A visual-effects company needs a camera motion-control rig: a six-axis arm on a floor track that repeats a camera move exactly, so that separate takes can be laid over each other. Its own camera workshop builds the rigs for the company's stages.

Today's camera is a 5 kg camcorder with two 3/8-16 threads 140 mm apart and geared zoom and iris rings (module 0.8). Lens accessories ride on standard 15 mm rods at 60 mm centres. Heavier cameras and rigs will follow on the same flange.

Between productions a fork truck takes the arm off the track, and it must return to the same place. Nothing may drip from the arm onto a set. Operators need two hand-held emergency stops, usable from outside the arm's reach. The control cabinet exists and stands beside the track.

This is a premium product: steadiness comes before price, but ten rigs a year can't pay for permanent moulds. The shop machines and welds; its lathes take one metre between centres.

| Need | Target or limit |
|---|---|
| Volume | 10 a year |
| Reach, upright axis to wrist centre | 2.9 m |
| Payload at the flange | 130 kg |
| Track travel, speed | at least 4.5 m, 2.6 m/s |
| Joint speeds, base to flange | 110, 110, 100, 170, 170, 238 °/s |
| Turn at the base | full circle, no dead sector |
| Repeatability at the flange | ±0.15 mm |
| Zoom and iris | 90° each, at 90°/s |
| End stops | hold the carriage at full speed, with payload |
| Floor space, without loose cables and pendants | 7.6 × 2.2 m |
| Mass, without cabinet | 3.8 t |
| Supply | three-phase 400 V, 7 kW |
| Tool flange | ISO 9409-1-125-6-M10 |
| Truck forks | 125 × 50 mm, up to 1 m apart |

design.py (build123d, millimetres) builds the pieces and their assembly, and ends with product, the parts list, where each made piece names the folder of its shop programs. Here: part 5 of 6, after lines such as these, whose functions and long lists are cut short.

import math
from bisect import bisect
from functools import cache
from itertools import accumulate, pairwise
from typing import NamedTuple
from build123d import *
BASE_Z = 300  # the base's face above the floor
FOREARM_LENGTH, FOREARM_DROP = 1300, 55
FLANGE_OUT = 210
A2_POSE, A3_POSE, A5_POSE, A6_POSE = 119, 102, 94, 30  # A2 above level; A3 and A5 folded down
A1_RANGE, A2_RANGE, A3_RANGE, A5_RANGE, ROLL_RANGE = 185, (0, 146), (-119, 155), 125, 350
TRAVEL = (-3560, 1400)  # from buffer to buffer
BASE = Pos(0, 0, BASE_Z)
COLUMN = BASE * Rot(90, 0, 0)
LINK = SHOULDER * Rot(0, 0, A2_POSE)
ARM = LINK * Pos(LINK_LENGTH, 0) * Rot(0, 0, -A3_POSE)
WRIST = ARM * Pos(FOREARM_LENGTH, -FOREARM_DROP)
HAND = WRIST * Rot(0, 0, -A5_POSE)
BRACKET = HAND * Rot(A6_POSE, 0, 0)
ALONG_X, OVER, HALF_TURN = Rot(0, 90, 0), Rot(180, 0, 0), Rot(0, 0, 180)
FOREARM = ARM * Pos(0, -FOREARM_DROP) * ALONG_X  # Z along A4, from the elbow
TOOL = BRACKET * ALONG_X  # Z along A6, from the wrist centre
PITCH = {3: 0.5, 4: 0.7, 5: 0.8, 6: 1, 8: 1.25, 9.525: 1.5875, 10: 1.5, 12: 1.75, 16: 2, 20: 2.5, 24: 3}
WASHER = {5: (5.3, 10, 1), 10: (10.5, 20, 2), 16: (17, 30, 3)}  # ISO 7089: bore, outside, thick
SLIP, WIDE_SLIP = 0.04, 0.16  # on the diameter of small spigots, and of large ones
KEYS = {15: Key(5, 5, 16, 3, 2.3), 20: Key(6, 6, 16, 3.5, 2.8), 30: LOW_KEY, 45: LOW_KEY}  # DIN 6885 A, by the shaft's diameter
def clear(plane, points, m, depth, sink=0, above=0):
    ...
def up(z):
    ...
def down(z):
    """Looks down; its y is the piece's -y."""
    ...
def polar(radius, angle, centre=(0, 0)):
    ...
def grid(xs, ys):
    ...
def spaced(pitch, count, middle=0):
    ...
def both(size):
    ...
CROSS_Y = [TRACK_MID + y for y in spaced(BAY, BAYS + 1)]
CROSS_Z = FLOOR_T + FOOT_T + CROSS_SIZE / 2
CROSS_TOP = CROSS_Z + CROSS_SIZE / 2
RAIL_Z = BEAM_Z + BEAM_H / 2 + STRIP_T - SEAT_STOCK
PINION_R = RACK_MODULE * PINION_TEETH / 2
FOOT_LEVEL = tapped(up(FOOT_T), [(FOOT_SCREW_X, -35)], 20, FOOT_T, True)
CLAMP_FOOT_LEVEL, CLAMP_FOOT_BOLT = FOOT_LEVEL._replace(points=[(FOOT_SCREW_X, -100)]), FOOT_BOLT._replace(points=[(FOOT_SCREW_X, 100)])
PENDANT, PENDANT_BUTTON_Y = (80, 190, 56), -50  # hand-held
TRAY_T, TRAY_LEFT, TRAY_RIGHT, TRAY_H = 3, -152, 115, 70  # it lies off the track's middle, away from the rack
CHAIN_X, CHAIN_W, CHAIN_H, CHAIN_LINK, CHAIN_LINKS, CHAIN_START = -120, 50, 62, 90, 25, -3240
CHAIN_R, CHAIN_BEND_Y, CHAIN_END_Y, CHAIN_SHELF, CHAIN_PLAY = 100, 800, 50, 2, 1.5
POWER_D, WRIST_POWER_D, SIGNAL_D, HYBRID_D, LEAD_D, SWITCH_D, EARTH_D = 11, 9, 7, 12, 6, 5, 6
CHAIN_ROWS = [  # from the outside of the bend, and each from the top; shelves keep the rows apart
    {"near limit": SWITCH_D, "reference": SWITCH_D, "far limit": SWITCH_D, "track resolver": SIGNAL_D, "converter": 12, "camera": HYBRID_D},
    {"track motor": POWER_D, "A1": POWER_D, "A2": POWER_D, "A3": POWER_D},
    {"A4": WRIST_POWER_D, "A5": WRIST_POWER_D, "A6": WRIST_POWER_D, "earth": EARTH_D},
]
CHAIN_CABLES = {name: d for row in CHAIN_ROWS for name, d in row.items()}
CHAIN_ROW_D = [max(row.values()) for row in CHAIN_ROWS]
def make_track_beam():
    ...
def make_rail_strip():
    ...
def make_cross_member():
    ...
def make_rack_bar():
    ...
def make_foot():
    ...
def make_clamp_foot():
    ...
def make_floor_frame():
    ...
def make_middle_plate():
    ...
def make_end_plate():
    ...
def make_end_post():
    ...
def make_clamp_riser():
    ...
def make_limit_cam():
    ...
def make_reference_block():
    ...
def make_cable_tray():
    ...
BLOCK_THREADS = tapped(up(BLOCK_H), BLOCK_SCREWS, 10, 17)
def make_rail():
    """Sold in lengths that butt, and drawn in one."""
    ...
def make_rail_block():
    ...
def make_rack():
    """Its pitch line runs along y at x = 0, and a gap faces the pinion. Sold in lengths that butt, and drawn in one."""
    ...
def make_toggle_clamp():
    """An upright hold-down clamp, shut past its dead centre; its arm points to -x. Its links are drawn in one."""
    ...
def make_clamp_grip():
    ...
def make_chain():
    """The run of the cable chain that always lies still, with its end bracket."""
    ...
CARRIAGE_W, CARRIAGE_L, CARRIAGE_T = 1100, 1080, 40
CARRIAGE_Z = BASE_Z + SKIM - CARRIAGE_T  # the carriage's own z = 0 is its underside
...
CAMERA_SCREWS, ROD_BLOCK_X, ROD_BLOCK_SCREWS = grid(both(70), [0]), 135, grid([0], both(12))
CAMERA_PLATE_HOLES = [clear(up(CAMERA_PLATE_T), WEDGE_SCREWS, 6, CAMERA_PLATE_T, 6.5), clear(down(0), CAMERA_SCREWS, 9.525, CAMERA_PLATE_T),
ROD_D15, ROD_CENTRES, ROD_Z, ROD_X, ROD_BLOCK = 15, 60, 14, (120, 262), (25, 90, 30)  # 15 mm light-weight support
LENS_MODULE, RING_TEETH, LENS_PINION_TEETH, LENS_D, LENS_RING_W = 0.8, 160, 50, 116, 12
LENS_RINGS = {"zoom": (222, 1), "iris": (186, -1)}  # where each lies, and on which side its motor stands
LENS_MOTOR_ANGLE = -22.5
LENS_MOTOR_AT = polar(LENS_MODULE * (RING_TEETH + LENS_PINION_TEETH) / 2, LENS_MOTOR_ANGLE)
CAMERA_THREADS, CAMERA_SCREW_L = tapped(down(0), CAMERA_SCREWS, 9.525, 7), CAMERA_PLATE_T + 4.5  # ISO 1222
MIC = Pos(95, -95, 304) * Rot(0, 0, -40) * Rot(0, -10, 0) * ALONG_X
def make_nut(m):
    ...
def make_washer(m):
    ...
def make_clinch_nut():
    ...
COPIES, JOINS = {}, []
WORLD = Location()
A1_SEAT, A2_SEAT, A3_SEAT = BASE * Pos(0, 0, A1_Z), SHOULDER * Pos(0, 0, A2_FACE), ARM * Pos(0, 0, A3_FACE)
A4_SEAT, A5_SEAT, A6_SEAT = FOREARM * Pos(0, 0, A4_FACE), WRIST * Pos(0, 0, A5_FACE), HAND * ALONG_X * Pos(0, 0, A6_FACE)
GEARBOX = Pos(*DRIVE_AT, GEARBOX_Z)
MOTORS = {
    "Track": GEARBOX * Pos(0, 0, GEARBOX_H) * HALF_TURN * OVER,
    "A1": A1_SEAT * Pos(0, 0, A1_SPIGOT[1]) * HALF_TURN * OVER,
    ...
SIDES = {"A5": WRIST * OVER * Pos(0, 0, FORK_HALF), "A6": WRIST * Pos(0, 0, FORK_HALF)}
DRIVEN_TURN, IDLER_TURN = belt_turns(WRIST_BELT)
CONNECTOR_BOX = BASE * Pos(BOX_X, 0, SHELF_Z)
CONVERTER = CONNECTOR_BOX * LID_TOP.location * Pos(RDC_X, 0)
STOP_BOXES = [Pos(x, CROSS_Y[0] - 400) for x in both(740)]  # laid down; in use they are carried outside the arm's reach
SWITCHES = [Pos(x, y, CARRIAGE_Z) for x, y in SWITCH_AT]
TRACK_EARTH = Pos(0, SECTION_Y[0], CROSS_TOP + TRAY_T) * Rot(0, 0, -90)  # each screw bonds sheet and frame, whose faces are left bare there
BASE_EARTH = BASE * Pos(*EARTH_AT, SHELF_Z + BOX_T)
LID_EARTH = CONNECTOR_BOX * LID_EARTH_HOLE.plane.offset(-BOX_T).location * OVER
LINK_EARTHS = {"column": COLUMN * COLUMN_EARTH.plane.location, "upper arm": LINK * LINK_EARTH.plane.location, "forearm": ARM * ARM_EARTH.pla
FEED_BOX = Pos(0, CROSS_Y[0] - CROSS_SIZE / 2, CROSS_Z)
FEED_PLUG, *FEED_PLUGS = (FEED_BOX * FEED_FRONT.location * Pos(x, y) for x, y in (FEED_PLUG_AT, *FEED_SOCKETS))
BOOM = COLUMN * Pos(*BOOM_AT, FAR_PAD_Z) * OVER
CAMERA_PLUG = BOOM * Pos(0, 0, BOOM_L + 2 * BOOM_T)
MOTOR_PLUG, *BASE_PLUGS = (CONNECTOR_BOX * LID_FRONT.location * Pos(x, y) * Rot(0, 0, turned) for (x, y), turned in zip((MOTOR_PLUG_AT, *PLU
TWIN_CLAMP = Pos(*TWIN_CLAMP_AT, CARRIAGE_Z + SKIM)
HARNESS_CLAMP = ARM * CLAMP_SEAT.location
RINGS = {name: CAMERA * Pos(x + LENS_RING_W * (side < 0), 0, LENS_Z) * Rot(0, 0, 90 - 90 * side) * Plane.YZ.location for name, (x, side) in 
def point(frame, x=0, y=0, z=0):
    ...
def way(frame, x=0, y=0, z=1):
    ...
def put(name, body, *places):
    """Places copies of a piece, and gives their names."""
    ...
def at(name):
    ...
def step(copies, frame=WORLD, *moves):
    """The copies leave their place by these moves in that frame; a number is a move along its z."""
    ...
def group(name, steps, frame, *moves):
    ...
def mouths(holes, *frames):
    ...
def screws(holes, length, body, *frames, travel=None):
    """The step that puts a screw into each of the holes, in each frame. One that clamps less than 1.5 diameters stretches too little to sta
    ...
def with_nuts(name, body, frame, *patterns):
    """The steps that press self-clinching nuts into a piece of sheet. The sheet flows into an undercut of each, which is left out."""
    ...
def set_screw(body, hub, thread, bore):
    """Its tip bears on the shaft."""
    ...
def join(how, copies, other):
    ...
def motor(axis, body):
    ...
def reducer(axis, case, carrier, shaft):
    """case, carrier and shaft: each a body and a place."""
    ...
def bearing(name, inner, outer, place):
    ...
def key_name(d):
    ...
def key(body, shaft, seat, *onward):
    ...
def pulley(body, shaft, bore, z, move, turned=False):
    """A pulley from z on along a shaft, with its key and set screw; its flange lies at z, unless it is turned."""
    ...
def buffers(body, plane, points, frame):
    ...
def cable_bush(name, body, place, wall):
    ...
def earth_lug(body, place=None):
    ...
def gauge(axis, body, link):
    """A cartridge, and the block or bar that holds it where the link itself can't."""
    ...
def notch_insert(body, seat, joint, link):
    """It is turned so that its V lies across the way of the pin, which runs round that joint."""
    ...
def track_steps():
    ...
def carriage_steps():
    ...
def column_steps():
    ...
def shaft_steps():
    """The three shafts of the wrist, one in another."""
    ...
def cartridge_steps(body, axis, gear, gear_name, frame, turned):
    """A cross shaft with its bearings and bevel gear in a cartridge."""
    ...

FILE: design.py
def belt_steps(axis, driven):
    """One side of the fork: two pulleys, the belt and its idler, under a cover."""
    side = SIDES[axis]
    hub, cover = side * Pos(*IDLER_AT) * Rot(0, 0, IDLER_SETTING + 90), side * Pos(0, 0, GASKET_GAP)
    axle = put("Idler hub", "fork", hub)
    inner, outer = bearing("Idler bearing", "fork", f"{axis} idler", hub * Pos(0, 0, IDLER_Z))
    wheel = put("Idler pulley", f"{axis} idler", side * Pos(*IDLER_AT, IDLER_Z) * Rot(0, 0, IDLER_TURN))
    return [
        *pulley(f"{axis} cross shaft", side * Pos(CROSS_X, 0) * HALF_TURN, 20, PULLEY_Z, 50),
        step(put("Wrist belt", "fork", side * Pos(0, 0, PULLEY_Z)), side, 50),
        *pulley(driven, side * Rot(0, 0, DRIVEN_TURN), 20, PULLEY_Z, 50, turned=True),
        *group(f"{axis} idler", [step(axle), step(join("press", inner, *axle) + outer, side, 40), step(join("press", wheel, *outer), side, -40)], side, 50),
        screws(IDLER_HOLES[0], 30, "fork", hub),
        step(put("Cover gasket", "fork", side), side, 60),
        step(put("Washer M5", "fork", *[side * Pos(x, y) for x, y in COVER_SCREWS]), side, 20),
        step(put("Wrist cover", "fork", cover), side, 60),
        screws(COVER_SCREW_HOLES, 25, "fork", cover),
    ]


def wrist_motor_steps(axis, belt_z=None, turned=None):
    """A motor goes in through the motor plate: with its coupling, or on its slide with stub, bearing and pulley."""
    frame, body, (unit, fastening) = MOTORS[axis] * Pos(0, 0, -MOTOR_FACE), f"{axis} rotor", motor(axis, "forearm")
    lock = set_screw(body, frame, STUB_THREAD, SMALL.shaft[0] - SLIP)
    if not belt_z:
        return [*group(f"{axis} motor", [step(unit["put"]), step(put("A6 coupling", body, frame), FOREARM, 60), lock], FOREARM, -150), fastening]
    slide, shaft = MOTORS[axis] * turned, put(f"{axis} motor stub", body, frame)
    inner, outer = bearing("Neck bearing", body, "forearm", frame * Pos(0, 0, belt_z - 1 - NECK_BEARING[2]))
    steps = [step(unit["put"]), *group(f"{axis} stub", [step(shaft), step(join("press", inner, *shaft) + outer, FOREARM, 60)], FOREARM, 60), lock]
    steps += [step(join("glue", put(f"{axis} motor slide", "forearm", slide), *outer), FOREARM, 130), fastening, *pulley(body, frame, 20, belt_z, 60)]
    return [
        *group(f"{axis} motor", steps, FOREARM, -150),
        screws(PULL_HOLES[axis == "A5"], 30, "forearm", ARM * ARM_REAR_FACE.location),
        step(put("Washer M10", "forearm", *mouths(SLIDE_SLOTS, slide)), slide, 20),
        screws(SLIDE_SLOTS._replace(plane=up(WASHER[10][2])), 45, "forearm", slide, travel=250),
    ]


def grease_plugs(body, link, planes):
    return [step(put(name, body, link * plane.location), link * plane.location, 20) for name, plane in zip(("Filler plug", "Drain plug"), planes)]


def hand_steps():
    shaft, tool_seat = A6_SEAT * Rot(0, 0, 180 - A5_POSE - DRIVEN_TURN), TOOL * Pos(0, 0, A6_FACE)
    gearing = [step(reducer("A6", ("hand", A6_SEAT), ("flange", tool_seat), ("A6 input", shaft)))]
    inner, outer = bearing("Neck bearing", "A6 input", "hand", A6_SEAT * Pos(0, 0, HAND_BEARING_X - A6_FACE))
    gearing += [step(join("press", inner, "A6 reducer input-1") + join("press", outer, "Swing housing-1"), shaft, -80), key("A6 input", shaft, (A6_BEVEL.bore, A6_BEVEL.key - A6_FACE))]
    gearing.append(step(join("glue", put("A6 bevel gear", "A6 input", shaft * Pos(0, 0, -A6_FACE)), "A6 reducer input-1"), shaft, -80))
    inner, outer = bearing("Hand bearing", "fork", "hand", HAND * Pos(0, 0, HAND_NEAR - HAND_BEARING[2]))
    return [
        step(put("Swing housing", "hand", HAND)),
        step(join("press", inner, "Bearing cartridge-3") + join("press", outer, "Swing housing-1"), HAND, 50),
        *group("A6 gearing", gearing, A6_SEAT, 200),
        screws(case_holes(A6_GEAR), 25, "hand", A6_SEAT),
        step(put("Tool flange", "flange", tool_seat), tool_seat, 40),
        screws(FLANGE_HOLES[0], 20, "flange", tool_seat),
        notch_insert("flange", *mouths(A6_NOTCH, tool_seat), A6_SEAT, "Tool flange-1"),
        *grease_plugs("hand", HAND, HAND_FILLERS),
        *gauge("A5", "hand", HAND),
        *gauge("A6", "hand", HAND),
    ]


def forearm_steps():
    extension, housing, rear = FOREARM * Pos(0, 0, ARM_NOSE), FOREARM * Pos(0, 0, HOUSING_AT), ARM * ARM_REAR_FACE.location
    nose, apex, hand_seat = WRIST * NOSE_FACE.location, FOREARM * Pos(0, 0, APEX), HAND * Pos(0, 0, A5_FACE)
    steps = [
        step(put("Forearm housing", "forearm", ARM)),
        step(reducer("A3", ("forearm", A3_SEAT), ("upper arm", LINK * Pos(*A3_AT, A3_FACE)), ("A3 rotor", A3_SEAT * Rot(0, 0, 90))), ARM, 400),
        screws(case_holes(A3_GEAR), 60, "forearm", A3_SEAT, travel=150),
        *buffers("forearm", up(A3_BUFFER_Z), A3_BUFFERS, ARM),
        step(join("press", put("Hole plug", "forearm", *[ARM * down(PLUG_Z).location * Pos(x, y) for x, y in ARM_TOOLING[1].points]), "Forearm housing-1"), ARM, -30),
        *earth_lug("forearm"),
        notch_insert("forearm", *mouths(A3_NOTCH, ARM), A3_SEAT, "Forearm housing-1"),
        *motor("A3", "forearm"),
        step(put("Arm extension", "forearm", extension), FOREARM, 50),
        screws(EXTENSION_FRONT_CUTS[-1], 40, "forearm", extension, travel=350),
        step(put("Wrist housing", "forearm", housing), FOREARM, 50),
        screws(clear(up(EXTENSION_FLANGE), HOUSING_HOLES[0].points, 12, EXTENSION_FLANGE), 40, "forearm", housing, travel=200),
        step(reducer("A4", ("forearm", A4_SEAT), ("fork", A4_SEAT), ("A4 shaft", A4_SEAT)), FOREARM, 120),
        screws(case_holes(A4_GEAR), 35, "forearm", A4_SEAT),
        step(put("Wrist fork", "fork", WRIST), FOREARM, 50),
        screws(FORK_SCREW_HOLES, 40, "fork", WRIST, travel=500),
        notch_insert("fork", *mouths(A4_NOTCH, WRIST), A4_SEAT, "Wrist fork-1"),
        notch_insert("fork", mouths(A5_NOTCH, WRIST)[0] * Pos(0, 0, -A5_NOTCH.depth) * OVER, A5_SEAT, "Wrist fork-1"),
        *group("shafts", shaft_steps(), FOREARM, -1400),
    ]
    inner, outer = bearing("Neck bearing", "A5 shaft", "fork", WRIST * NECK_BACK.location)
    rear_clip, front_clip = (step(put("Shaft circlip", "A5 shaft", FOREARM * Pos(0, 0, z)), FOREARM, 500) for z in SHAFT_CLIPS_Z)
    retainer, lid = WRIST * NECK_FRONT.location, ARM * Pos(0, 0, WINDOW_Z)
    return steps + [
        step(join("press", put("Neck seal", "fork", WRIST * FORK_NECK_SEATS[2].plane.location), "Wrist fork-1"), FOREARM, 500),
        rear_clip,
        step(join("press", inner, "A5 tube-1") + join("press", outer, "Wrist fork-1"), FOREARM, 500),
        front_clip,
        step(put("Bearing retainer", "fork", retainer), FOREARM, 500),
        screws(RETAINER_HOLES, 16, "fork", retainer, travel=500),
        step(put("Thrust bearing", "A6 rotor", FOREARM * Pos(0, 0, THRUST_Z[1])), FOREARM, 500),
        key("A5 shaft", FOREARM, A5_TUBE_KEYS[1], 500),
        key("A6 rotor", FOREARM * HALF_TURN, A6_ROD_KEYS[0], 500),
        step(join("glue", put("A5 bevel pinion", "A5 shaft", apex * OVER), "A5 tube-1"), FOREARM, 500),
        step(join("glue", put("A6 bevel gear", "A6 rotor", apex * HALF_TURN * OVER), "A6 rod-1"), FOREARM, 500),
        *cartridge_steps("A5 cross shaft", "A5", A5_WHEEL, "A5 bevel wheel", SIDES["A5"] * Pos(CROSS_X, 0), 180),
        *cartridge_steps("A6 cross shaft", "A6", A6_BEVEL, "A6 bevel gear", SIDES["A6"] * Pos(CROSS_X, 0), 180),
        step(put("Nose cap", "fork", nose), nose, 350),
        screws(CAP_HOLES[0], 16, "fork", nose, travel=350),
        step(put("Wrist buffer", "fork", *[nose * Pos(x, y, CAP_T) for x, y in CAP_HOLES[1].points]), nose, 350),
        *grease_plugs("fork", WRIST, FILLERS),
        *group("hand", hand_steps(), WRIST, (350, 0, 0)),
        *cartridge_steps("A6 side shaft", "A6", A6_BEVEL, "A6 bevel gear", SIDES["A6"], DRIVEN_TURN),
        step(reducer("A5", ("fork", A5_SEAT), ("hand", hand_seat), ("A5 input", A5_SEAT * Rot(0, 0, -DRIVEN_TURN))), WRIST, -120),
        screws(case_holes(A5_GEAR), 25, "fork", A5_SEAT),
        screws(carrier_holes(A5_GEAR), 70, "hand", hand_seat),
        *belt_steps("A5", "A5 input"),
        *belt_steps("A6", "A6 side shaft"),
        step(join("press", put("Dowel 8x30", "forearm", *[rear * Pos(x, y, -14) for x, y in PLATE_DOWELS]), "Forearm housing-1"), rear, 40),
        step(put("Motor plate", "forearm", rear), rear, 100),
        screws(MOTOR_PLATE_CUTS[2], 30, "forearm", rear),
        *wrist_motor_steps("A4", A4_BELT_Z, OVER * HALF_TURN),
        *wrist_motor_steps("A5", A5_BELT_Z, OVER),
        *wrist_motor_steps("A6"),
        step(put("Belt lid", "forearm", lid), ARM, -30),
        screws(BELT_LID_HOLES, 12, "forearm", lid),
        step(put("Harness clamp", "forearm", HARNESS_CLAMP), HARNESS_CLAMP, 60),
        screws(CLIP_HOLE, 20, "forearm", HARNESS_CLAMP),
        cable_bush("Clamp bush", "forearm", HARNESS_CLAMP * Plane.XZ.location * Pos(*CLIP_AT, CLIP_T / 2), "Harness clamp-1"),
        *gauge("A4", "forearm", housing),
    ]


def box_steps():
    box, board = CONNECTOR_BOX * Rot(0, 0, 90), CONVERTER * Pos(0, 0, BOARD_Z)
    lid = with_nuts("Connector lid", "carriage", CONNECTOR_BOX, *BOX_LID_NUTS)
    lid += [screws(LID_EARTH_HOLE, 16, "carriage", CONNECTOR_BOX), step(put("Earth lug", "carriage", LID_EARTH), LID_EARTH, 20), step(put("Earth nut", "carriage", LID_EARTH * Pos(0, 0, EARTH_LUG_T)), LID_EARTH, 20)]
    lid.append(step(join("glue", put("Box seal", "carriage", *[CONNECTOR_BOX * Pos(BOX_T / 2 - LID_X, y) for y in both(BOX_HALF)]), "Connector lid-1"), BASE, (20, 0, 0)))
    body = with_nuts("Connector box", "carriage", box, BOX_NUTS)
    body.append(step(join("weld", put("Box back", "carriage", CONNECTOR_BOX * Plane.YZ.offset(BOX_DEEP / 2 - BOX_T).location), "Connector box-1"), BASE, (20, 0, 0)))
    return [
        *group("connector box", body, BASE, (-200, 0, 0)),
        screws(BOX_FLOOR_HOLES, 20, "carriage", box),
        step(put("Earth bar", "carriage", BASE_EARTH), BASE, 30),
        screws(EARTH_BAR_HOLES, 35, "carriage", BASE_EARTH),
        *group("connector lid", lid, BASE, 250),
        screws(BOX_LID_HOLES[0], 8, "carriage", CONNECTOR_BOX),
        step(put("Base plug", "carriage", *BASE_PLUGS) + put("Motor plug", "carriage", MOTOR_PLUG), MOTOR_PLUG, 50),
        screws(PLUG_HOLES, 10, "carriage", *BASE_PLUGS, travel=80),
        screws(MOTOR_PLUG_HOLES, 10, "carriage", MOTOR_PLUG, travel=150),
        step(put("Converter box", "carriage", CONVERTER), BASE, 50),
        screws(RDC_HOLES[0], 10, "carriage", CONVERTER, travel=70),
        cable_bush("Converter bush", "carriage", CONVERTER * Pos(0, 0, RDC_WALL), "Converter box-1"),
        step(put("Converter board", "carriage", board), BASE, 60),
        screws(BOARD_HOLES, 8, "carriage", board, travel=60),
        step(put("Converter lid", "carriage", CONVERTER * Pos(0, 0, RDC_H)), BASE, 30),
        screws(RDC_LID_HOLES, 12, "carriage", CONVERTER * Pos(0, 0, RDC_H)),
    ]


def camera_steps():
    adapter, rod_block = TOOL * Pos(0, 0, FLANGE_OUT), CAMERA * Pos(ROD_BLOCK_X, 0)
    head = [
        step(put("Camera wedge", "flange", WEDGE)),
        step(put("Camera plate", "flange", CAMERA_PLATE), CAMERA, 50),
        screws(CAMERA_PLATE_HOLES[0], 16, "flange", CAMERA_PLATE),
        step(put("Rod block", "flange", rod_block), CAMERA, 50),
        screws(CAMERA_PLATE_HOLES[2], 25, "flange", CAMERA_PLATE),
        step(join("glue", put("Support rod", "flange", *[CAMERA * Pos(0, side * ROD_CENTRES / 2, ROD_Z) * Rot(0, 90, 0) for _, side in LENS_RINGS.values()]), "Rod block-1"), CAMERA, (50, 0, 0)),
    ]
    for k, (name, frame) in enumerate(RINGS.items()):
        place = frame * Pos(*LENS_MOTOR_AT, 2)
        head.append(step(join("clamp", put("Lens motor", "flange", place), f"Support rod-{k + 1}") + put("Lens pinion", f"{name} pinion", place * Rot(0, 0, LENS_MOTOR_ANGLE)), CAMERA, (150, 0, 0)))
    camcorder = [copy for name in ("Camcorder", "Front lens", "Windscreen") for copy in put(name, "flange", CAMERA)] + [copy for name, frame in RINGS.items() for copy in put("Lens ring", name, frame)]
    head += [step(camcorder, CAMERA, (-11, 0, 0), 200), screws(CAMERA_PLATE_HOLES[1], CAMERA_SCREW_L, "flange", CAMERA_PLATE)]
    return [
        step(join("press", put("Dowel 10x24", "flange", adapter * Pos(*FLANGE_PIN[0], -12)), "Tool flange-1"), TOOL, 40),
        step(put("Camera adapter", "flange", adapter), TOOL, 40),
        screws(ADAPTER_HOLES[0], 25, "flange", adapter),
        step(put("Camera bracket", "flange", BRACKET), TOOL, 40),
        screws(BRACKET_HOLES[0], 75, "flange", BRACKET),
        *group("camera", head, WEDGE, 20, (700, 0, 0)),
        screws(BRACKET_HOLES[1], 75, "flange", BRACKET),
    ]


def order():
    steps = [*track_steps(), *carriage_steps()]
    arm = [*column_steps(), *group("forearm", forearm_steps(), ARM, -300), screws(LINK_CUP_HOLES, 50, "upper arm", LINK, travel=220)]
    bolts = [step(put("Hexagon bolt M24x80", "carriage", *[BASE * BASE_BOLTS.plane.location * Pos(x, y) for x, y in FOOT_BOLTS[2 * k : 2 * k + 2]]), BASE, 130, (*polar(500, 45 + 90 * k), 0)) for k in range(4)]
    return [*steps, *group("arm", arm, BASE, 100), *bolts, *box_steps(), *camera_steps()]


# ---------------------------------------------------------------- cables
def route(body, frame, *points):
    return [(body, Vector(point(frame, *p))) for p in points]


def aimed(body, frame, axis, *points):
    """Way points in a gland, clamp or channel, which holds the cable along that axis of the frame."""
    return [(*spot, Vector(way(frame, *axis))) for spot in route(body, frame, *points)]


def a1_lane(outward, inward):
    """One cable's way from the base's port, through the deck and the A1 chain, up into the column. It lies beside the bundle's middle: outward from A1, and inward of the fold."""
    x, lower, upper = DECK_HOLE[0], LOOP_Z - LOOP_BEND, LOOP_Z + LOOP_BEND
    on_circle = lambda body, *spots: route(body, BASE, *[(*polar(radius, angle), z) for radius, angle, z in spots])
    fold = lambda body, *angles: route(body, BASE * Rot(0, 0, LOOP_FOLD), *[(LOOP_R, *polar(LOOP_BEND, a, (0, LOOP_Z))) for a in angles])
    middle = aimed("carriage", BASE, (1, 0, 0), (x - 95, 0, 50), (x - 62, 0, 50)) + route("carriage", BASE, (x - 18, 0, 68)) + aimed("carriage", BASE, (0, 0, 1), (x, 0, DECK))
    middle += on_circle("carriage", (341, 177, 156), (344, 170, 174), (349, 162, 155), (LOOP_R, 154, lower + 1), *[(LOOP_R, a, lower) for a in (146, 128, 102, 76, 50, 28, LOOP_FOLD + 9)])
    middle += fold("carriage", 270, 225, 180) + fold("column", 135, 90)
    middle += on_circle("column", *[(LOOP_R, a, upper) for a in (LOOP_FOLD + 9, 28, 50, 76, 100, 116, LOOP_MOVING)], (350, 135, upper + 10), (345, 142, upper + 45))
    middle += route("column", COLUMN, (RISER_AT[0], 380, RISER_AT[1]), (RISER_AT[0], 420, RISER_AT[1]))
    lane = []
    for k, (body, p, *_) in enumerate(middle):
        angle = max((math.degrees(math.atan2(p.Y, p.X)) + 90) % 360 - 90, LOOP_FOLD)
        along, out = heading(middle, k), Vector(*polar(1, angle), p.Z < BASE_Z + DECK)
        out = (out - along * out.dot(along)).normalized()
        lane.append((body, p + out * outward + along.cross(out) * inward))
    return lane


def heading(way_points, k):
    ahead, behind = way_points[min(k + 1, len(way_points) - 1)][1] - way_points[k][1], way_points[k][1] - way_points[max(k - 1, 0)][1]
    along = ahead * ahead.length + behind * behind.length if max(ahead.length, behind.length) > 400 else ahead / (ahead.length or 1) + behind / (behind.length or 1)
    return next((axis * axis.dot(along) for axis in way_points[k][2:]), along).normalized()


def strand(way_points, radius, angle):
    """One cable of a bundle, beside the bundle's middle line."""
    out, across = [], Vector(0.1, 1, 0.2)
    for k, (body, p, *_) in enumerate(way_points):
        along = heading(way_points, k)
        across = (across - along * across.dot(along)).normalized()
        u, v = polar(radius, angle)
        out.append((body, p + across * u + along.cross(across) * v))
    return out


def cable(d, *legs, finish="black rubber"):
    way_points = sum(legs, [])
    return {"d": d, "finish": finish, "through": [[body, [round(v, 1) for v in p], [round(v, 3) for v in heading(way_points, k)]] for k, (body, p, *_) in enumerate(way_points)]}


def into_motor(axis, body, socket):
    x, y, z = motor_plugs(SMALL if axis in ("A4", "A5", "A6") else LARGE)[socket]
    return route(body, MOTORS[axis], (x + 30, y, z), (x, y, z))


def coil(body, frame, radius, pitch, turns, start=0):
    return route(body, frame, *[(*polar(radius, start + 90 * k), pitch * k / 4) for k in range(4 * turns + 1)])


def side_by_side(sizes, gap=0):
    """The middles of cables that lie in a row."""
    return [run - (d + gap) / 2 - sum(d + gap for d in sizes) / 2 for run, d in zip(accumulate(d + gap for d in sizes), sizes)]


def from_lug(body, lug):
    return route(body, lug, EARTH_LUG_MOUTH, Vector(EARTH_LUG_MOUTH) + (30, 0, 2))

def from_feed_box(gland, socket, x, y):
    """From a place on the back of a socket, out through a gland and down to the tray's floor."""
    (across, z), floor = FEED_GLANDS[gland], CROSS_TOP + TRAY_T + FEED_GLAND_BORES[gland] / 2 - CROSS_Z
    return aimed("track", socket, (0, 0, 1), (x, y, -25)) + aimed("track", FEED_BOX, (0, 1, 0), (across, -15, z), (across, FEED_GLAND_L + 5, z), (0.9 * across - 8, 240, floor))


def chain_lane(inward=0, above=0):
    """A way along the track's chain, from the end of the run that lies still to the moving end. It lies beside the chain's middle: inward of the bend, and above."""
    x, r, z = CHAIN_X + CHAIN_R, CHAIN_R - inward, CROSS_TOP + TRAY_T + CHAIN_H / 2 + above
    bend = [spot for a in range(180, -1, -30) for spot in aimed("track", Pos(x, CHAIN_BEND_Y, z) * Rot(0, 0, a), (0, 1, 0), (r, 0, 0))]
    return aimed("track", WORLD, (0, 1, 0), (x - r, CHAIN_START + CHAIN_LINK * CHAIN_LINKS, z)) + bend + aimed("carriage", WORLD, (0, 1, 0), (x + r, CHAIN_END_Y, z))


def track_cables():
    in_duct, (signals, camera) = CARRIAGE_Z + DUCT_H / 2, FEED_PLUGS
    lanes = [chain_lane(inward, 2 - down) for inward, row in zip(side_by_side(CHAIN_ROW_D, CHAIN_SHELF + CHAIN_PLAY), CHAIN_ROWS) for down in side_by_side(row.values(), 0.2)]  # over the bracket's screws
    sources = [(signals, 3, 12), (signals, 8, 7), (signals, 12, 1), (signals, -6, 7), (signals, -6, -6), (camera, 0, 0), *[(FEED_PLUG, x, 0) for x in spaced(15, 7)], (FEED_PLUG, 35, 28)]
    feeds = {}
    for k, ((name, d), across, lane) in enumerate(zip(CHAIN_CABLES.items(), side_by_side(CHAIN_CABLES.values()), lanes)):
        x, _, z = lane[0][1]
        in_tray = [(CHAIN_X + 37 + across, y, CROSS_TOP + TRAY_T + d / 2) for y in (CHAIN_START - 550, CHAIN_START - 350)]
        feeds[name] = from_feed_box(k, *sources[k]) + aimed("track", WORLD, (0, 1, 0), *in_tray, (x, CHAIN_START - 100, z), (x, CHAIN_START + 20, z)) + lane
    onward = lambda name, y: aimed("carriage", Pos(feeds[name][-1][1]), (0, 1, 0), (-6, y - CHAIN_END_Y, 0))  # along the chain end, clear of its screws
    out = [cable(CHAIN_W, chain_lane(), finish="black plastic")]  # the chain's moving run
    outer, inner = (aimed("carriage", TWIN_CLAMP, (0, 1, 0), *[(x, y, TWIN_CLAMP_SIZE[2] / 2) for y in both(22)]) for x in TWIN_CLAMP_WAYS)
    upper, lower = (aimed("carriage", plug, (0, 1, 0), BASE_PLUG_MOUTH) for plug in BASE_PLUGS)
    bows = [route("carriage", WORLD, *bow) + aimed("carriage", MOTOR_PLUG, (0, 1, 0), (x, GLAND_Y, GLAND_Z)) for x, bow in zip(MOTOR_PLUG_GLANDS, MOTOR_BOWS)]
    ends = [
        route("carriage", WORLD, (-580, -134, 272), (-592, -100, 274)) + inner + route("carriage", WORLD, (-592, 40, 276), (-594, 110, 278), (-600, 170, 305), (-606, 196, 365), (-611, 186, 425), (-612, 155, 452)) + upper,
        route("carriage", WORLD, (-594, -144, 272), (-612, -100, 274)) + outer + route("carriage", WORLD, (-612, 22, 277), (-612, 60, 294)) + lower,
        *[strand(bow, 0.6 * d, angle) for bow, d in zip(bows, (POWER_D, WRIST_POWER_D)) for angle in (30, 270, 150)],  # three to a gland
        bows[-1],
    ]
    to_arm = {name: CHAIN_CABLES[name] for name in ("converter", "camera", "A1", "A2", "A3", "A4", "A5", "A6", "earth")}
    for (name, d), lane, end in zip(to_arm.items(), side_by_side(to_arm.values(), 1), ends):
        y = DUCT_Y - lane
        rise = onward(name, y + 100) + route("carriage", WORLD, (103, y + 30, 209), (88, y + 4, 250)) + aimed("carriage", WORLD, (1, 0, 0), (45, y, in_duct), (-CARRIAGE_W / 2, y, in_duct))
        out.append(cable(d, feeds[name], rise, end, finish=GREEN_YELLOW if name == "earth" else "black rubber"))
    in_clip = lambda clip, beside=0: aimed("carriage", hung(*clip), (0, 1, 0), (beside, 0, P_CLIP_MIDDLE))
    for socket, name in enumerate(("track motor", "track resolver")):
        rise = onward(name, -25) + route("carriage", WORLD, (92, -80 + 14 * socket, 211), (126, -100 + 14 * socket, 235), (173 - 12 * socket, -80 + 14 * socket, 248), (188 - 15 * socket, -10, 248), (MOTOR_CLIPS[socket][0][0], 75, 252))
        clips = [p for clip in MOTOR_CLIPS[socket] for p in in_clip(clip)]
        rise_again = route("carriage", WORLD, (155 - 25 * socket, 560, 254), (85 - 16 * socket, 610 + 30 * socket, 330), (60, 676 - 52 * socket, 560), (76, 676 - 52 * socket, 645))
        out.append(cable(CHAIN_CABLES[name], feeds[name], rise, clips, rise_again, into_motor("Track", "carriage", socket)))
    for k, (name, switch, clips) in enumerate(zip(("near limit", "reference", "far limit"), SWITCHES, ((0, 1, 4, 3), (0, 1, 2), (0, 1, 5, 6, 7)))):
        rise = onward(name, -45) + route("carriage", WORLD, (96, -68 - 5 * k, 218), (88, -62, 248))
        out.append(cable(SWITCH_D, feeds[name], rise, *[in_clip(SWITCH_CLIPS[clip], 2.5 * k - 2.5) for clip in clips], route("carriage", switch, (42, 0, -12), (SWITCH_SIZE[0] / 2, 0, -14))))
    for box, side in zip(STOP_BOXES, (-1, 1)):  # 12 m each, most of it in a coil on the floor
        end, gland, (y, z) = CROSS_Y[0], (0, PENDANT[1] / 2 + 25, PENDANT[2] / 2), PENDANT_GLAND
        spare = coil("track", Pos(420 * side, end - 420, LEAD_D / 2) * Rot(0, 90 + 90 * side, 0), 180, -side * LEAD_D, 10, 180)
        into_box = route("track", WORLD, (420 * side, end - 600, 68), (250 * side, end - 420, 76)) + route("track", FEED_BOX, (side * (FEED_W / 2 + 110), y - 80, z - 15))
        into_box += aimed("track", FEED_BOX, (1, 0, 0), *[(side * (FEED_W / 2 + x), y, z) for x in (FEED_GLAND_L + 5, -FEED_WALL)])
        out.append(cable(LEAD_D, route("track", box, gland, (-20 * side, gland[1] + 60, 12), (-110 * side, gland[1] + 20, LEAD_D / 2)), spare, into_box, aimed("track", signals, (0, 0, 1), (8 * side, -10, -25))))
    to_frame = aimed("track", WORLD, (0, 1, 0), (15, CHAIN_START - 600, CROSS_TOP + TRAY_T + EARTH_D / 2)) + from_lug("track", TRACK_EARTH)[::-1]
    return [*out, cable(EARTH_D, from_feed_box(-1, FEED_PLUG, 45, 28), to_frame, finish=GREEN_YELLOW)]


def arm_cables():
    """The harness runs in a chain round A1, and in corrugated hose where it bends with A2 and A3."""
    lanes = {}
    for inward, row in zip(side_by_side([max(row) for row in A1_ROWS], 0.5), A1_ROWS):
        for outward, d in zip(side_by_side(row, 0.5), row):
            lanes.setdefault(d, []).append(a1_lane(outward, inward))
    loop = lambda d: lanes[d].pop()
    in_column = route("column", COLUMN, (-225, 475, -185), (-100, 480, -175), (70, 475, -160), (*HOSE_PORT, -60), (*HOSE_PORT, 60))
    hose = route("column", COLUMN, (*HOSE_PORT, 150), (170, 485, 255), (235, 520, 320), (315, 535, 332), (394, 587, 332)) + route("upper arm", COLUMN, (437, 697, 330), (433, 819, 328)) + route("upper arm", LINK, (110, -110, 322))
    in_link = route("upper arm", LINK, (260, -85, 305), (520, -60, 290), (900, -15, 285), (1020, 0, 275))
    x, y, _ = (CLAMP_SEAT.location * Pos(CLIP_AT[0], 0, CLIP_AT[1])).position
    elbow = aimed("upper arm", LINK, (1, 0, 0), (1085, 0, 275)) + route("forearm", ARM, (25, -80, 303), (52, -30, 368), (103, 12, 420), (168, 52, 432), (236, 88, 395), (x, y, 290), (x, y, 60), (x, y, -CLIP_T / 2))
    out = [cable(HOSE_D, hose, finish="grey plastic"), cable(HOSE_D, elbow)]
    trunk = in_column + hose + in_link + elbow + route("forearm", ARM, (x, y, -70))
    from_plug = route("carriage", MOTOR_PLUG, (0, 0, -25), (-8, -14, -55)) + route("carriage", CONNECTOR_BOX, (12, -30, 55))
    from_bar = [route("carriage", BASE_EARTH, (0, y, EARTH_BAR[2] / 2), (24, y, EARTH_BAR[2] / 2 + 2), (36, y / 2 - 30, 24)) for y in EARTH_BAR_WAYS]
    out.append(cable(EARTH_D, from_bar[0], from_plug[::-1], finish=GREEN_YELLOW))
    out.append(cable(EARTH_D, from_bar[1], route("carriage", CONNECTOR_BOX, (36, 10, 70), (40, -70, 140)), from_lug("carriage", LID_EARTH)[::-1], finish=GREEN_YELLOW))
    earth_ways = {
        "column": route("column", COLUMN, (-245, 460, -160), (-190, 435, -100)),
        "upper arm": in_column + hose + in_link + route("upper arm", LINK, (1130, -15, 262), (1170, -45, 228)),
        "forearm": trunk + route("forearm", ARM, (215, 140, -140), (140, 105, -140)),
    }
    out += [cable(EARTH_D, from_bar[2 + k], loop(EARTH_D), strand(earth_ways[body], 3.5, 120 * k), from_lug(body, lug)[::-1], finish=GREEN_YELLOW) for k, (body, lug) in enumerate(LINK_EARTHS.items())]
    from_socket = lambda x, y: route("carriage", CONVERTER, (0.8 * x, 0.85 * y, BOARD_Z + 14), (0.25 * x, 0.5 * y, BOARD_Z + 3), (0.25 * x, 0.4 * y, 0), (0.25 * x, 0.3 * y, -40))
    for k, axis in enumerate(("A1", "A2", "A3", "A4", "A5", "A6")):
        for socket, d in enumerate((POWER_D if k < 3 else WRIST_POWER_D, SIGNAL_D)):
            lie, side = (12, 45 * (2 * k + socket)), 26 * (2 * socket - 1)
            if axis == "A1":
                legs = [route("column", COLUMN, (-255, 495, -140), (-215, 585, -side - 15))]
            elif axis == "A2":
                legs = route("column", COLUMN, (-225, 500, -200), (-50, 520, -205), (100, 535 - side / 2, -208)), route("column", MOTORS[axis], (215, side, 38 - LARGE.length))
            elif axis == "A3":
                legs = strand(trunk, *lie), route("forearm", ARM, (200, 175, -180), (70 - side, 215, -300), (8 - side, 196, -346))
            else:
                y = (MOTOR_PITCH, -MOTOR_PITCH, 0)[k - 3] - FOREARM_DROP + side
                legs = strand(trunk, *lie), route("forearm", ARM, (190, 165, -150), (-20, 170 + side / 4, -175 - 4 * k), (-190, (y + 150) / 2, -180 - 4 * k), (-360, y, -190))
            source = from_socket(*BOARD_SOCKETS[k]) + route("carriage", CONVERTER, (-15, 0, -100)) if socket else from_plug
            out.append(cable(d, source, loop(d), *legs, into_motor(axis, "column" if k < 2 else "forearm", socket)))
    out.append(cable(SIGNAL_D, route("carriage", BASE_PLUGS[0], (0, 0, -25), (6, -2, -48)), from_socket(*BOARD_INLET)[::-1]))
    to_camera_plug = route("column", COLUMN, (-215, 510, -195), (-90, 650, -175)) + route("column", BOOM, (-45, 20, -95), (-3, 1, -45), (0, 0, 10)) + route("column", CAMERA_PLUG, (0, 0, -25))
    return [*out, cable(HYBRID_D, route("carriage", BASE_PLUGS[1], (0, 0, -25), (15, -4, -55)), loop(HYBRID_D), to_camera_plug)]


def camera_leads():
    """They hang from the camera to the boom, so that neither the track nor A1 pulls on them; below the height of the track's motor they stay 900 or more from A1, where it reaches 845.
    Each ends in a spiral, and is 5.3 m long or more; the arm asks 4.1 m."""
    hanging = [
        route("flange", CAMERA * MIC, (0, 0, -25), (0, -10, -70), (30, -110, -40)) + route("flange", WORLD, (770, -60, 1620)) + route("column", WORLD, (790, 0, 1360), (870, 120, 1040), (905, 280, 745), (800, 520, 440), (560, 850, 430), (280, 1180, 540)),
        route("flange", CAMERA, (20, -125, 90), (40, -190, 110)) + route("flange", WORLD, (860, -100, 1620)) + route("column", WORLD, (800, -20, 1360), (715, 250, 1075), (660, 640, 765), (530, 830, 470), (320, 1060, 430), (140, 1240, 570)),
        route("flange", RINGS["zoom"] * Pos(*LENS_MOTOR_AT, 2), (9, 62, -17), (12, 110, -30)) + route("flange", WORLD, (1170, -250, 1830), (1257, -100, 1892), (1335, -100, 1770), (1200, -50, 1510)) + route("column", WORLD, (860, 330, 1015), (645, 680, 770), (345, 930, 625), (190, 1140, 630)),
        route("flange", RINGS["iris"] * Pos(*LENS_MOTOR_AT, 2), (9, -20, -17), (0, -60, -17)) + route("flange", WORLD, (1170, -50, 1490)) + route("column", WORLD, (860, 310, 1015), (642, 690, 705), (325, 960, 485), (110, 1160, 560)),
    ]
    spirals = [coil("column", Pos(BOOM_AT[0] + x, CAMERA_PLUG.position.Y + y, 760), 28, 9, 16) for y in (135, 70) for x in (33, -33)]
    into_plug = lambda x, y: route("column", CAMERA_PLUG, (14 + 6 * x, 55, 160 - 8 * y)) + aimed("column", CAMERA_PLUG, (0, 0, 1), (x, y, 90 - 6 * y), (x, y, 48))
    return [cable(LEAD_D, lead, spiral, into_plug(x, y)) for lead, spiral, (y, x) in zip(hanging, spirals, grid(both(4), both(-4)))]


def cables():
    return track_cables() + arm_cables() + camera_leads()


HOSE_D, GREEN_YELLOW = 38, "#7fa52a plastic"
A1_ROWS = [(HYBRID_D, POWER_D, POWER_D, SIGNAL_D), (POWER_D, *[WRIST_POWER_D] * 3), [SIGNAL_D] * 5, [EARTH_D] * 3]
MOTOR_BOWS = [  # from the duct to the motor plug's glands
    [(-600, -167, 266), (-632, -140, 267), (-641, -83, 279), (-650, -43, 307)],
    [(-602, -201, 268), (-637, -165, 283), (-651, -103, 294), (-651, -75, 314)],
    [(-618, -234, 276), (-648, -184, 302), (-654, -122, 327)],
]


# ---------------------------------------------------------------- parts list
ORANGE, RUST, BLACK, ZINC, STEEL, ALLOY = "#d98a24 paint", "#8f4f22 paint", "#222326 paint", "zinc steel", "bright steel", "aluminium"
S235, S355, SHEET, GALVANISED, C45, IRON, CAST_ALLOY, BAR_ALLOY = "mild steel S235", "structural steel S355", "steel DC01", "galvanised steel DX51D", "steel C45", "ductile iron", "aluminium A356", "aluminium 6061-T6"
CRMO = "alloy steel 42CrMo4"
STANDARDS = {"Cap screw": "ISO4762", "Countersunk screw": "ISO10642", "Set screw": "ISO4026", "Hexagon bolt": "ISO4017", "Dowel": "ISO2338", "Washer": "ISO7089", "Clinch nut": "CLINCH"}


def threads(*patterns):
    return [{"male": False, "d": h.d, "pitch": PITCH[h.d], "from": point(h.plane.location, x, y), "to": point(h.plane.location, x, y, -h.depth)} for h in patterns if h.kind in ("tap", "blind") for x, y in h.points]


def stud(m, length):
    return [{"male": True, "d": m, "pitch": PITCH[m], "from": [0, 0, 0], "to": [0, 0, -length]}]


def made(material, finish, *names, **more):
    return {name: {"folder": name.lower().replace(" ", "_"), "material": material, "finish": finish, **more} for name in names}


def bought(what, finish, material, kg, **more):
    return {"bought": what, "finish": finish, "material": material, "grams": round(1000 * kg, 1 if kg < 0.01 else None), **more}


def motor_parts(size, m, what):
    shares = {"case": (0.25, BLACK, "aluminium"), "stator": (0.4, "copper", "steel"), "bearings": (0.02, STEEL, "steel"), "brake": (0.1, "blackened steel", "steel"), "resolver": (0.012, "brass", "steel"), "rotor": (0.218, STEEL, "steel")}
    return {f"{size} motor {part}": bought(what, finish, material, m.kg * share) for part, (share, finish, material) in shares.items()}


def reducer_parts(axis, g, rated):
    shares = {"case": (0.37, [A2_CASE_THREADS] * (g is A2_GEAR) + [A5_CASE_THREADS] * (g is A5_GEAR)), "bearings": (0.04, []), "carrier": (0.425, [carrier_holes(g)] + [A1_MOTOR_THREADS] * (g is A1_GEAR)), "discs": (0.14, []), "input": (0.025, [])}
    what = f"cycloidal reducer {g.ratio}:1, {rated} N m, case {g.flange[0]}, oil-filled, with main bearings{f' on taper rollers for a tilting moment of {A2_TILT:,} N m' * (g is A2_GEAR)}, seals and input shaft"
    return {f"{axis} reducer {part}": bought(what, ORANGE if part == "case" else STEEL, "steel", g.kg * share, threads=threads(*holes)) for part, (share, holes) in shares.items()}


def bearing_parts(name, number, size, kg):
    return {f"{name} {side} ring": bought(f"sealed ball bearing {number}-2RS, {size[0]} x {size[1]} x {size[2]}", STEEL, "bearing steel 100Cr6", kg * share) for side, share in (("inner", 0.35), ("outer", 0.65))}


def pieces():
    """The A356 castings are heat-treated to T6, and the welded frame is stress-relieved and then milled in one; the routes have no step for either."""
    gearbox, clamp, stop = "planetary gearbox 5:1, 320 N m, with pinion module 4 x 20", "toggle clamp, upright, 5 kN", "hand-held pendant with a shrouded emergency stop button, two break contacts, 24 V 2 A, on a 12 m lead"
    absorber, p_clip = "hydraulic shock absorber M64, stroke 100, 4.5 kJ, 50 kN, with square flange", "P-clip 10 mm, band 12 wide, rubber-lined steel, M5"
    balancer, camcorder, lens_motor = "gas-hydraulic counterbalance cylinder with two nitrogen bottles and a bearing in each eye, pulling 45 kN", "HD camcorder 7.2 V with zoom lens, geared rings and microphone", "lens servo motor 24 V 20 W with encoder, rod clamp and pinion module 0.8 x 50"
    return {
        **made(S355, RUST, "Track beam", "Rail strip", "Cross member", "End member", "End post"),
        **made(S355, RUST, "Foot", threads=threads(FOOT_LEVEL)),
        **made(S355, RUST, "Clamp foot", threads=threads(CLAMP_FOOT_LEVEL)),
        **made(S355, BLACK, "Rack bar", "Carriage"),
        **made(S235, "#34372f paint", "Floor frame", "Middle plate", "End plate", "Clamp riser", "Limit cam", "Reference block"),
        **made(SHEET, "#2b2f38 paint", "Tray cover", "Connector box", "Box back", "Connector lid"),
        **made(SHEET, "#2b2f38 paint", "Cable tray", inside="#8f969b paint"),
        **made(GALVANISED, ZINC, "Feed lid", "Duct lid"),
        **made(S235, ZINC, "Drive plate", "Chain driver", "Fork pocket", "Cable outrigger"),
        **made(S235, BLACK, "Boom foot", "Boom tube", "Boom tip"),
        **made(S355, ZINC, "Trailing ring", "Buffer sleeve", "Bearing retainer"),
        **made(IRON, ORANGE, "Base", "Column"),
        **made("aluminium 5052-H32", BLACK, "Base band"),
        **made(BAR_ALLOY, BLACK, "Converter box", "Converter lid"),
        **made(BAR_ALLOY, "black anodised aluminium", "Shoulder motor flange", "Harness clamp", "Camera adapter", "Camera wedge", "Camera plate", "Rod block", "Support rod", "Gauge block", "Gauge bar"),
        **made("FR4", "green", "Converter board"),
        **made(S355, ORANGE, "Cradle cheek", "Cradle floor", "Nose cap"),
        **made(CRMO, "blackened steel", "Pivot pin", "Crank pin"),
        **made(C45, "blackened steel", "Tool flange", "Notch insert"),
        **made(CAST_ALLOY, ORANGE, "Upper arm", "Forearm housing", "Arm extension", "Wrist fork", "Swing housing", "Wrist cover"),
        **made(BAR_ALLOY, ORANGE, "Wrist housing", "Motor plate", "A4 motor slide", "A5 motor slide", "Belt lid"),
        **made(BAR_ALLOY, ALLOY, "Bearing cartridge", "Camera bracket"),
        **made(C45, STEEL, "A4 tube", "A5 tube", "A6 rod", "A5 cross shaft", "A6 cross shaft", "A4 motor stub", "A5 motor stub", "A6 coupling", "Idler hub"),
        **made("foam", "black rubber", "Cover gasket"),
        **motor_parts("Large", LARGE, "AC servo motor 400 V, 22 N m (66 peak), 4500 rpm, 16 A, with keyed shaft, resolver and 24 V brake 32 N m"),
        **motor_parts("Small", SMALL, "AC servo motor 400 V, 8 N m (24 peak), 4500 rpm, 6 A, with keyed shaft, resolver and 24 V brake 12 N m"),
        **{name: part for axis, g, rated in (("A1", A1_GEAR, 4900), ("A2", A2_GEAR, 4410), ("A3", A3_GEAR, 3140), ("A4", A4_GEAR, 980), ("A5", A5_GEAR, 700), ("A6", A6_GEAR, 420)) for name, part in reducer_parts(axis, g, rated).items()},
        "Gearbox case": bought(gearbox, ZINC, "aluminium", 9, threads=threads(GEARBOX_THREADS)),
        "Gearbox input": bought(gearbox, STEEL, "steel", 1.3),
        "Pinion": bought(gearbox, STEEL, "hardened steel", 5),
        "Rack": bought("hardened and ground rack, module 4, 39 x 39 x 6400, in lengths", "blackened steel", "hardened steel", 67),
        "Rail": bought("profile rail 45, 6125 long, in lengths", STEEL, "hardened steel", 63),
        "Runner block": bought("runner block 45 on recirculating balls, 77 kN", STEEL, "hardened steel", 2.9, threads=threads(BLOCK_THREADS)),
        "Toggle clamp": bought(clamp, "#55585c paint", "steel", 1.5),
        "Clamp grip": bought(clamp, "#b3201c plastic", "PVC", 0.06),
        "Cable chain": bought(f"cable chain 50 x 62, 42 x 54 inside, bend radius R{CHAIN_R}, 5100 long, with two shelves", "black plastic", "PA6", 5),
        "Chain end": bought("moving end bracket for a chain 50 x 62, with strain-relief comb", "black plastic", "PA6", 0.03),
        "Earth lug": bought("bare ring terminal 10 mm2, M8", "tin", "copper, tinned", 0.0034),
        **{name: bought(f"slit rubber cable bush for a {hole} hole, bore {bore}, {long} long", "black rubber", "rubber", round((hole**2 - bore**2) * long * 1e-6, 3)) for name, (hole, bore, long) in CABLE_BUSHES.items()},
        "Hole plug": bought("rubber stopper for a 9 hole", "black rubber", "rubber", 0.001),
        "P-clip band": bought(p_clip, ZINC, "zinc steel", 0.0054),
        "P-clip liner": bought(p_clip, "black rubber", "rubber", 0.0011, flexible=True),
        "Earth bar": bought("brass earth bar, six ways for 10 mm2", "brass", "brass", 0.11),
        "Box seal": bought("self-adhesive foam sealing strip 9 x 5", "black rubber", "foam", 0.001),
        "Feed box": bought("die-cast connection box 330 x 230 x 175 with wall brackets, cut for three sockets, with 17 cable glands", "#8d9094 paint", "aluminium", 4.1, threads=threads(*FEED_THREADS)),
        "Feed cover": bought("lid with gasket for a die-cast box 330 x 230", "#8d9094 paint", "aluminium", 1),
        "Feed plug": bought("modular heavy-duty connector, size 48 B, keyed, with hood and three glands: 12 contacts 1000 V 70 A, 9 of 1000 V 25 A, 14 for the brakes, earth 10 mm2", "#8d9094 paint", "aluminium", 1.7),
        "Twin clamp": bought("twin clamp DIN 3015-3, 12 and 12, with cover plate", "black plastic", "PP", 0.04),
        **{f"A1 chain {run} run": bought("circular cable chain 52 x 46, 44 x 40 inside, bend radius 75, on a radius of 352, 1900 long, self-supporting, with end brackets and strain reliefs", "black plastic", "PA6", kg) for run, kg in (("lower", 0.65), ("upper", 0.55))},
        "Motor plug": bought("modular heavy-duty connector, size 48 B, keyed, with hood and three glands, their inserts for 3 x 11, 3 x 9 and 6 mm: 9 contacts 1000 V 70 A, 9 of 1000 V 25 A, 12 for the brakes, earth 10 mm2", BLACK, "aluminium", 1.6),
        "Round plug": bought("multipole circular connector, keyed, 630 V 25 A, with coaxial inserts, its plug and cord grip", BLACK, "zinc", 0.35),
        "Base plug": bought("multipole circular connector, keyed, 630 V 25 A, with coaxial inserts, its right-angle plug and cord grip", BLACK, "zinc", 0.42),
        "Stop box": bought(stop, "#d8c020 plastic", "PC", 0.45),
        "Stop button": bought(stop, "#b3201c plastic", "PC", 0.03),
        "Track switch": bought("inductive proximity switch, 24 V, range 15", "black plastic", "PBT", 0.2),
        "Track buffer": bought(absorber, "blackened steel", "steel", 4.2),
        "Buffer plunger": bought(absorber, STEEL, "steel", 0.65),
        "Buffer": bought("polyurethane tube 90 Shore A, 70 x 40, 40 long", "black rubber", "rubber", 0.125),
        "Wrist buffer": bought("rubber buffer 25 x 19 with stud M6", "black rubber", "rubber", 0.015, threads=stud(*A5_BUFFER[2:])),
        **{f"Gauge {part} {reach}": bought(f"mastering gauge cartridge M10 with sprung feeler pin, reach {reach}", finish, "steel", round(kg + reach * more, 3), threads=stud(*GAUGE_THREAD) * (part == "cartridge")) for reach in (LONG_GAUGE, SHORT_GAUGE) for part, finish, kg, more in (("cartridge", "blackened steel", 0.015, 0.0003), ("pin", STEEL, 0.001, 0.0001))},
        "Drain plug": bought("screw plug M8 with collar and sealing ring", ZINC, "steel", 0.005, threads=stud(*FILLER[:2])),
        "Filler plug": bought("vent plug M8 with sealing ring and oil-tight membrane", ZINC, "steel", 0.007, threads=stud(*FILLER[:2])),
        **{name: bought("rotary shaft seal {} x {} x {}, FKM".format(*size), "black rubber", "rubber", kg) for name, size, kg in (("Neck seal", NECK_SEAL, 0.016), ("Cartridge seal", CARTRIDGE_SEAL, 0.013), ("Rod seal", ROD_SEAL, 0.001))},
        "O-ring": {"bought": "ORING {}x{}".format(*O_RING)},
        "Balancer cylinder": bought(balancer, BLACK, "steel", 62),
        "Balancer rod": bought(balancer, "chrome", "steel", 10),
        **bearing_parts("Tube bearing", 6009, TUBE_BEARING, 0.25),
        **bearing_parts("Neck bearing", 6006, NECK_BEARING, 0.12),
        **bearing_parts("Shaft bearing", 6004, SHAFT_BEARING, 0.07),
        **bearing_parts("Hand bearing", 6012, HAND_BEARING, 0.42),
        **bearing_parts("Idler bearing", 3206, IDLER_BEARING, 0.29),
        **bearing_parts("Steady bearing", 61702, STEADY_BEARING, 0.0035),
        "Thrust bearing": bought("needle thrust bearing AXK1528 with two washers AS1528, 15 x 28 x 4", STEEL, "bearing steel 100Cr6", 0.011),
        "Wheel spacer": bought("ground spacer ring 20 x 26 x 4", STEEL, "steel", 0.007),
        "Grip ring": bought("grip ring G 15 for a plain shaft, 15 x 1.5", "blackened steel", "spring steel", 0.002),
        "Needle bearing 15": bought("drawn cup needle bearing TA1512Z, 15 x 22 x 12", STEEL, "bearing steel 100Cr6", 0.011),
        "Needle bearing 30": bought("drawn cup needle bearing HK3012, 30 x 37 x 12", STEEL, "bearing steel 100Cr6", 0.023),
        "Circlip": bought("bore circlip DIN 472 42 x 1.75", "blackened steel", "spring steel", 0.006, flexible=True),
        "Shaft circlip": bought("shaft circlip DIN 471 30 x 1.5, groove 28.6 x 1.6", "blackened steel", "spring steel", 0.0032, flexible=True),
        **{key_name(d): bought(f"round-ended feather key {k.wide} x {k.high} x {k.long}, steel C45", STEEL, C45, round(k.wide * k.high * k.long * 7.3e-6, 3)) for d, k in KEYS.items()},
        **{f"Pulley {bore}": bought(f"timing pulley round-tooth 8 mm, 32 teeth, 20 mm belt, one flange, chamfered, bore {bore} with keyway {KEYS[bore].wide} wide and tapped hole", ALLOY, "aluminium", 0.3, threads=threads(pulley_thread(bore))) for bore in (20, 30, 45)},
        "Idler pulley": bought("timing pulley round-tooth 8 mm, 32 teeth, 20 mm belt, no flanges, bore 62 N7", "blackened steel", "steel", 0.29),
        "Motor belt": bought("timing belt round-tooth 8 mm, 20 wide, endless, 576 long, 72 teeth", "black rubber", "rubber", 0.055),
        "Wrist belt": bought("timing belt round-tooth 8 mm, 20 wide, endless, 720 long, 90 teeth", "black rubber", "rubber", 0.069),
        **{name: bought(f"spiral mitre gear, hardened and lapped in pairs, module {b.module} x {b.teeth}, bore {b.bore} with keyway {KEYS[b.bore].wide} wide", STEEL, "hardened steel", kg) for name, b, kg in (("A5 bevel pinion", A5_PINION, 0.6), ("A5 bevel wheel", A5_WHEEL, 0.5), ("A6 bevel gear", A6_BEVEL, 0.12))},
        "Camcorder": bought(camcorder, "#50525c plastic", "ABS", 4.5, threads=threads(CAMERA_THREADS)),
        "Front lens": bought(camcorder, "clear", "glass", 0.05),
        "Windscreen": bought(camcorder, "#4a4556 plastic", "foam", 0.06),
        "Lens ring": bought(camcorder, "black plastic", "acetal", 0.03),
        "Lens motor": bought(lens_motor, BLACK, "aluminium", 0.28),
        "Lens pinion": bought(lens_motor, STEEL, "steel", 0.04),
        "Camera screw": bought(f"camera screw 3/8-16 UNC x {CAMERA_SCREW_L} with socket head", STEEL, "steel", 0.018, threads=stud(9.525, CAMERA_SCREW_L)),
        "Locating pin": bought("locating pin DIN 6321 B, head 20 x 25, shank 12 x 18, hardened and ground", STEEL, "hardened steel", 0.08),
        "Diamond pin": bought("diamond locating pin DIN 6321 C, head 20 x 25, shank 12 x 18, hardened and ground", STEEL, "hardened steel", 0.05),
        "Lock nut": {"bought": "ISO4032 M20"},
        "Earth nut": {"bought": "ISO4032 M8"},
        **{name: {"bought": f"{standard} {name.removeprefix(kind).split()[0]}"} for name in COPIES for kind, standard in STANDARDS.items() if name.startswith(kind)},
    }


# ---------------------------------------------------------------- joints
def hinge(name, on, moves, frame, limits=None, **more):
    return {"name": name, "type": "hinge", "on": on, "moves": moves, "at": point(frame), "axis": way(frame), **({"range": list(limits)} if limits else {}), **more}

def joints():
    """The wrist's shafts pass through A4 and A5, and the controller makes up for the turn that this gives them. Each hangs here on the link whose gears it drives."""
    spin = lambda body, on, frame: hinge(body, on, body, frame)
    return [
        {"name": "track", "type": "slide", "on": "track", "moves": "carriage", "at": [0, 0, RAIL_Z], "axis": [0, 1, 0], "range": list(TRAVEL)},
        hinge("A1", "carriage", "column", A1_SEAT, both(A1_RANGE)),
        hinge("A2", "column", "upper arm", A2_SEAT, [a - A2_POSE for a in A2_RANGE]),
        hinge("A3", "upper arm", "forearm", A3_SEAT * OVER, [a - A3_POSE for a in A3_RANGE]),
        hinge("A4", "forearm", "fork", A4_SEAT, both(ROLL_RANGE)),
        hinge("A5", "fork", "hand", WRIST * OVER, [a - A5_POSE for a in both(A5_RANGE)]),
        hinge("A6", "hand", "flange", A6_SEAT, [a - A6_POSE for a in both(ROLL_RANGE)]),
        *[hinge(name, "flange", name, frame, both(45)) for name, frame in RINGS.items()],
        *[spin(f"{name} pinion", "flange", frame * Pos(*LENS_MOTOR_AT, 2)) for name, frame in RINGS.items()],
        spin("pinion", "carriage", GEARBOX),
        spin("Track rotor", "carriage", GEARBOX),
        spin("A1 rotor", "column", A1_SEAT),
        spin("A2 rotor", "column", A2_SEAT),
        spin("A3 rotor", "forearm", A3_SEAT),
        spin("A4 shaft", "forearm", A4_SEAT),
        spin("A4 rotor", "forearm", MOTORS["A4"]),
        spin("A5 input", "fork", SIDES["A5"]),
        spin("A5 cross shaft", "fork", SIDES["A5"] * Pos(CROSS_X, 0)),
        spin("A5 shaft", "fork", A4_SEAT * OVER),
        spin("A5 rotor", "forearm", MOTORS["A5"] * OVER),
        spin("A6 input", "hand", A6_SEAT),
        spin("A6 side shaft", "hand", SIDES["A6"]),
        spin("A6 cross shaft", "fork", SIDES["A6"] * Pos(CROSS_X, 0)),
        spin("A6 rotor", "fork", A4_SEAT * OVER),
        *[spin(f"{axis} idler", "fork", side * Pos(*IDLER_AT)) for axis, side in SIDES.items()],
        hinge("trailing ring", "carriage", "trailing ring", BASE * Pos(0, 0, RING_Z), both(RING_SWING), lifts_off=True),  # its weight keeps it on its seat; the column over it lets it rise but not leave
        hinge("balancer", "column", "balancer", BALANCER, both(15)),
        {"name": "balancer rod", "type": "slide", "on": "balancer", "moves": "balancer rod", "at": point(BALANCER, BALANCER_SPAN), "axis": way(BALANCER, 1, 0, 0), "range": [-30, 55]},
    ]


def couples():
    geared = lambda follows, drive, ratio, a, b, **more: {"follows": follows, "drive": drive, "ratio": ratio, "between": [a, b], **more}
    belted = lambda follows, drive, a, b, belt: {"follows": follows, "drive": drive, "between": [a, b], "belt": belt}
    on = lambda name, body: next(f"{name}-{k + 1}" for k, (where, _) in enumerate(COPIES[name]) if where == body)
    inputs = {"A1": ("A1 rotor", A1_GEAR), "A2": ("A2 rotor", A2_GEAR), "A3": ("A3 rotor", A3_GEAR), "A4": ("A4 shaft", A4_GEAR), "A5": ("A5 input", A5_GEAR), "A6": ("A6 input", A6_GEAR)}
    return [
        geared("pinion", "track", -math.degrees(1 / PINION_R), "Pinion-1", "Rack-1"),
        geared("Track rotor", "pinion", 5, "Gearbox input-1", "Pinion-1", unit=True),
        *[geared(shaft, axis, g.ratio, f"{axis} reducer input-1", f"{axis} reducer carrier-1", unit=True) for axis, (shaft, g) in inputs.items()],
        belted("A4 rotor", "A4 shaft", on("Pulley 20", "A4 rotor"), "Pulley 45-1", "Motor belt-1"),
        belted("A5 cross shaft", "A5 input", on("Pulley 20", "A5 cross shaft"), on("Pulley 20", "A5 input"), "Wrist belt-1"),
        geared("A5 shaft", "A5 cross shaft", -1, "A5 bevel pinion-1", "A5 bevel wheel-1"),
        belted("A5 rotor", "A5 shaft", on("Pulley 20", "A5 rotor"), "Pulley 30-1", "Motor belt-2"),
        geared("A6 side shaft", "A6 input", -1, on("A6 bevel gear", "A6 side shaft"), on("A6 bevel gear", "A6 input")),
        belted("A6 cross shaft", "A6 side shaft", on("Pulley 20", "A6 cross shaft"), on("Pulley 20", "A6 side shaft"), "Wrist belt-2"),
        *[belted(f"{axis} idler", f"{axis} cross shaft", f"Idler pulley-{k + 1}", on("Pulley 20", f"{axis} cross shaft"), f"Wrist belt-{k + 1}") for k, axis in enumerate(SIDES)],
        geared("A6 rotor", "A6 cross shaft", -1, on("A6 bevel gear", "A6 rotor"), on("A6 bevel gear", "A6 cross shaft")),
        *[geared(f"{name} pinion", name, -RING_TEETH / LENS_PINION_TEETH, f"Lens pinion-{k + 1}", f"Lens ring-{k + 1}") for k, name in enumerate(RINGS)],
    ]


def drives():
    """Rated and peak: the motor's torque through its ratio and losses, or what the reducer bears. Of the 7,800 N m that arm and payload ask of A2 at full reach, the counterbalance carries 3,700."""
    rows = [("track", "Large", 1, 2600, 7000, 2600), ("A1", "Large", 2, 3700, 9500, 110), ("A2", "Large", 3, 4250, 11000, 110), ("A3", "Large", 4, 3100, 7800, 100)]
    rows += [("A4", "Small", 1, 760, 1700, 170), ("A5", "Small", 2, 700, 1500, 170), ("A6", "Small", 3, 420, 1000, 238)]
    out = [{"joint": joint, "by": [f"{size} motor stator-{k}", f"{size} motor rotor-{k}"], "rated": rated, "peak": peak, "speed": speed, "brake": True} for joint, size, k, rated, peak, speed in rows]
    out[5]["with"] = out[6]["with"] = "A4"  # the A6 motor turns with A5 too
    return out + [{"joint": name, "by": [f"Lens motor-{k + 1}", f"Lens pinion-{k + 1}"], "rated": 2, "peak": 5, "speed": 90} for k, name in enumerate(RINGS)]


def copies(name, piece):
    return [place * piece for place in at(name)]


if __name__ == "__main__":
    steps = order()
    assembly = Compound(children=[
        *copies("Cross member", make_cross_member()),  # Cross member
        *copies("End member", make_end_member()),  # End member
        *copies("Foot", make_foot()),  # Foot
        *copies("Clamp foot", make_clamp_foot()),  # Clamp foot
        *copies("Track beam", make_track_beam()),  # Track beam
        *copies("Rail strip", make_rail_strip()),  # Rail strip
        *copies("Rack bar", make_rack_bar()),  # Rack bar
        *copies("End post", make_end_post()),  # End post
        *copies("Floor frame", make_floor_frame()),  # Floor frame
        *copies("Middle plate", make_middle_plate()),  # Middle plate
        *copies("End plate", make_end_plate()),  # End plate
        *copies("Lock nut", make_nut(20)),  # Lock nut
        *copies("Washer M16", make_washer(16)),  # Washer M16
        *copies("Clamp riser", make_clamp_riser()),  # Clamp riser
        *copies("Toggle clamp", make_toggle_clamp()),  # Toggle clamp
        *copies("Clamp grip", make_clamp_grip()),  # Clamp grip
        *copies("Rail", make_rail()),  # Rail
        *copies("Runner block", make_rail_block()),  # Runner block
        *copies("Rack", make_rack()),  # Rack
        *copies("Limit cam", make_limit_cam()),  # Limit cam
        *copies("Reference block", make_reference_block()),  # Reference block
        *copies("Cable tray", make_cable_tray()),  # Cable tray
        *copies("Clinch nut M5", make_clinch_nut()),  # Clinch nut M5
        *copies("Earth lug", make_earth_lug()),  # Earth lug
        *copies("Cable chain", make_chain()),  # Cable chain
        *copies("Feed box", make_feed_box()),  # Feed box
        *copies("Feed cover", make_feed_cover()),  # Feed cover
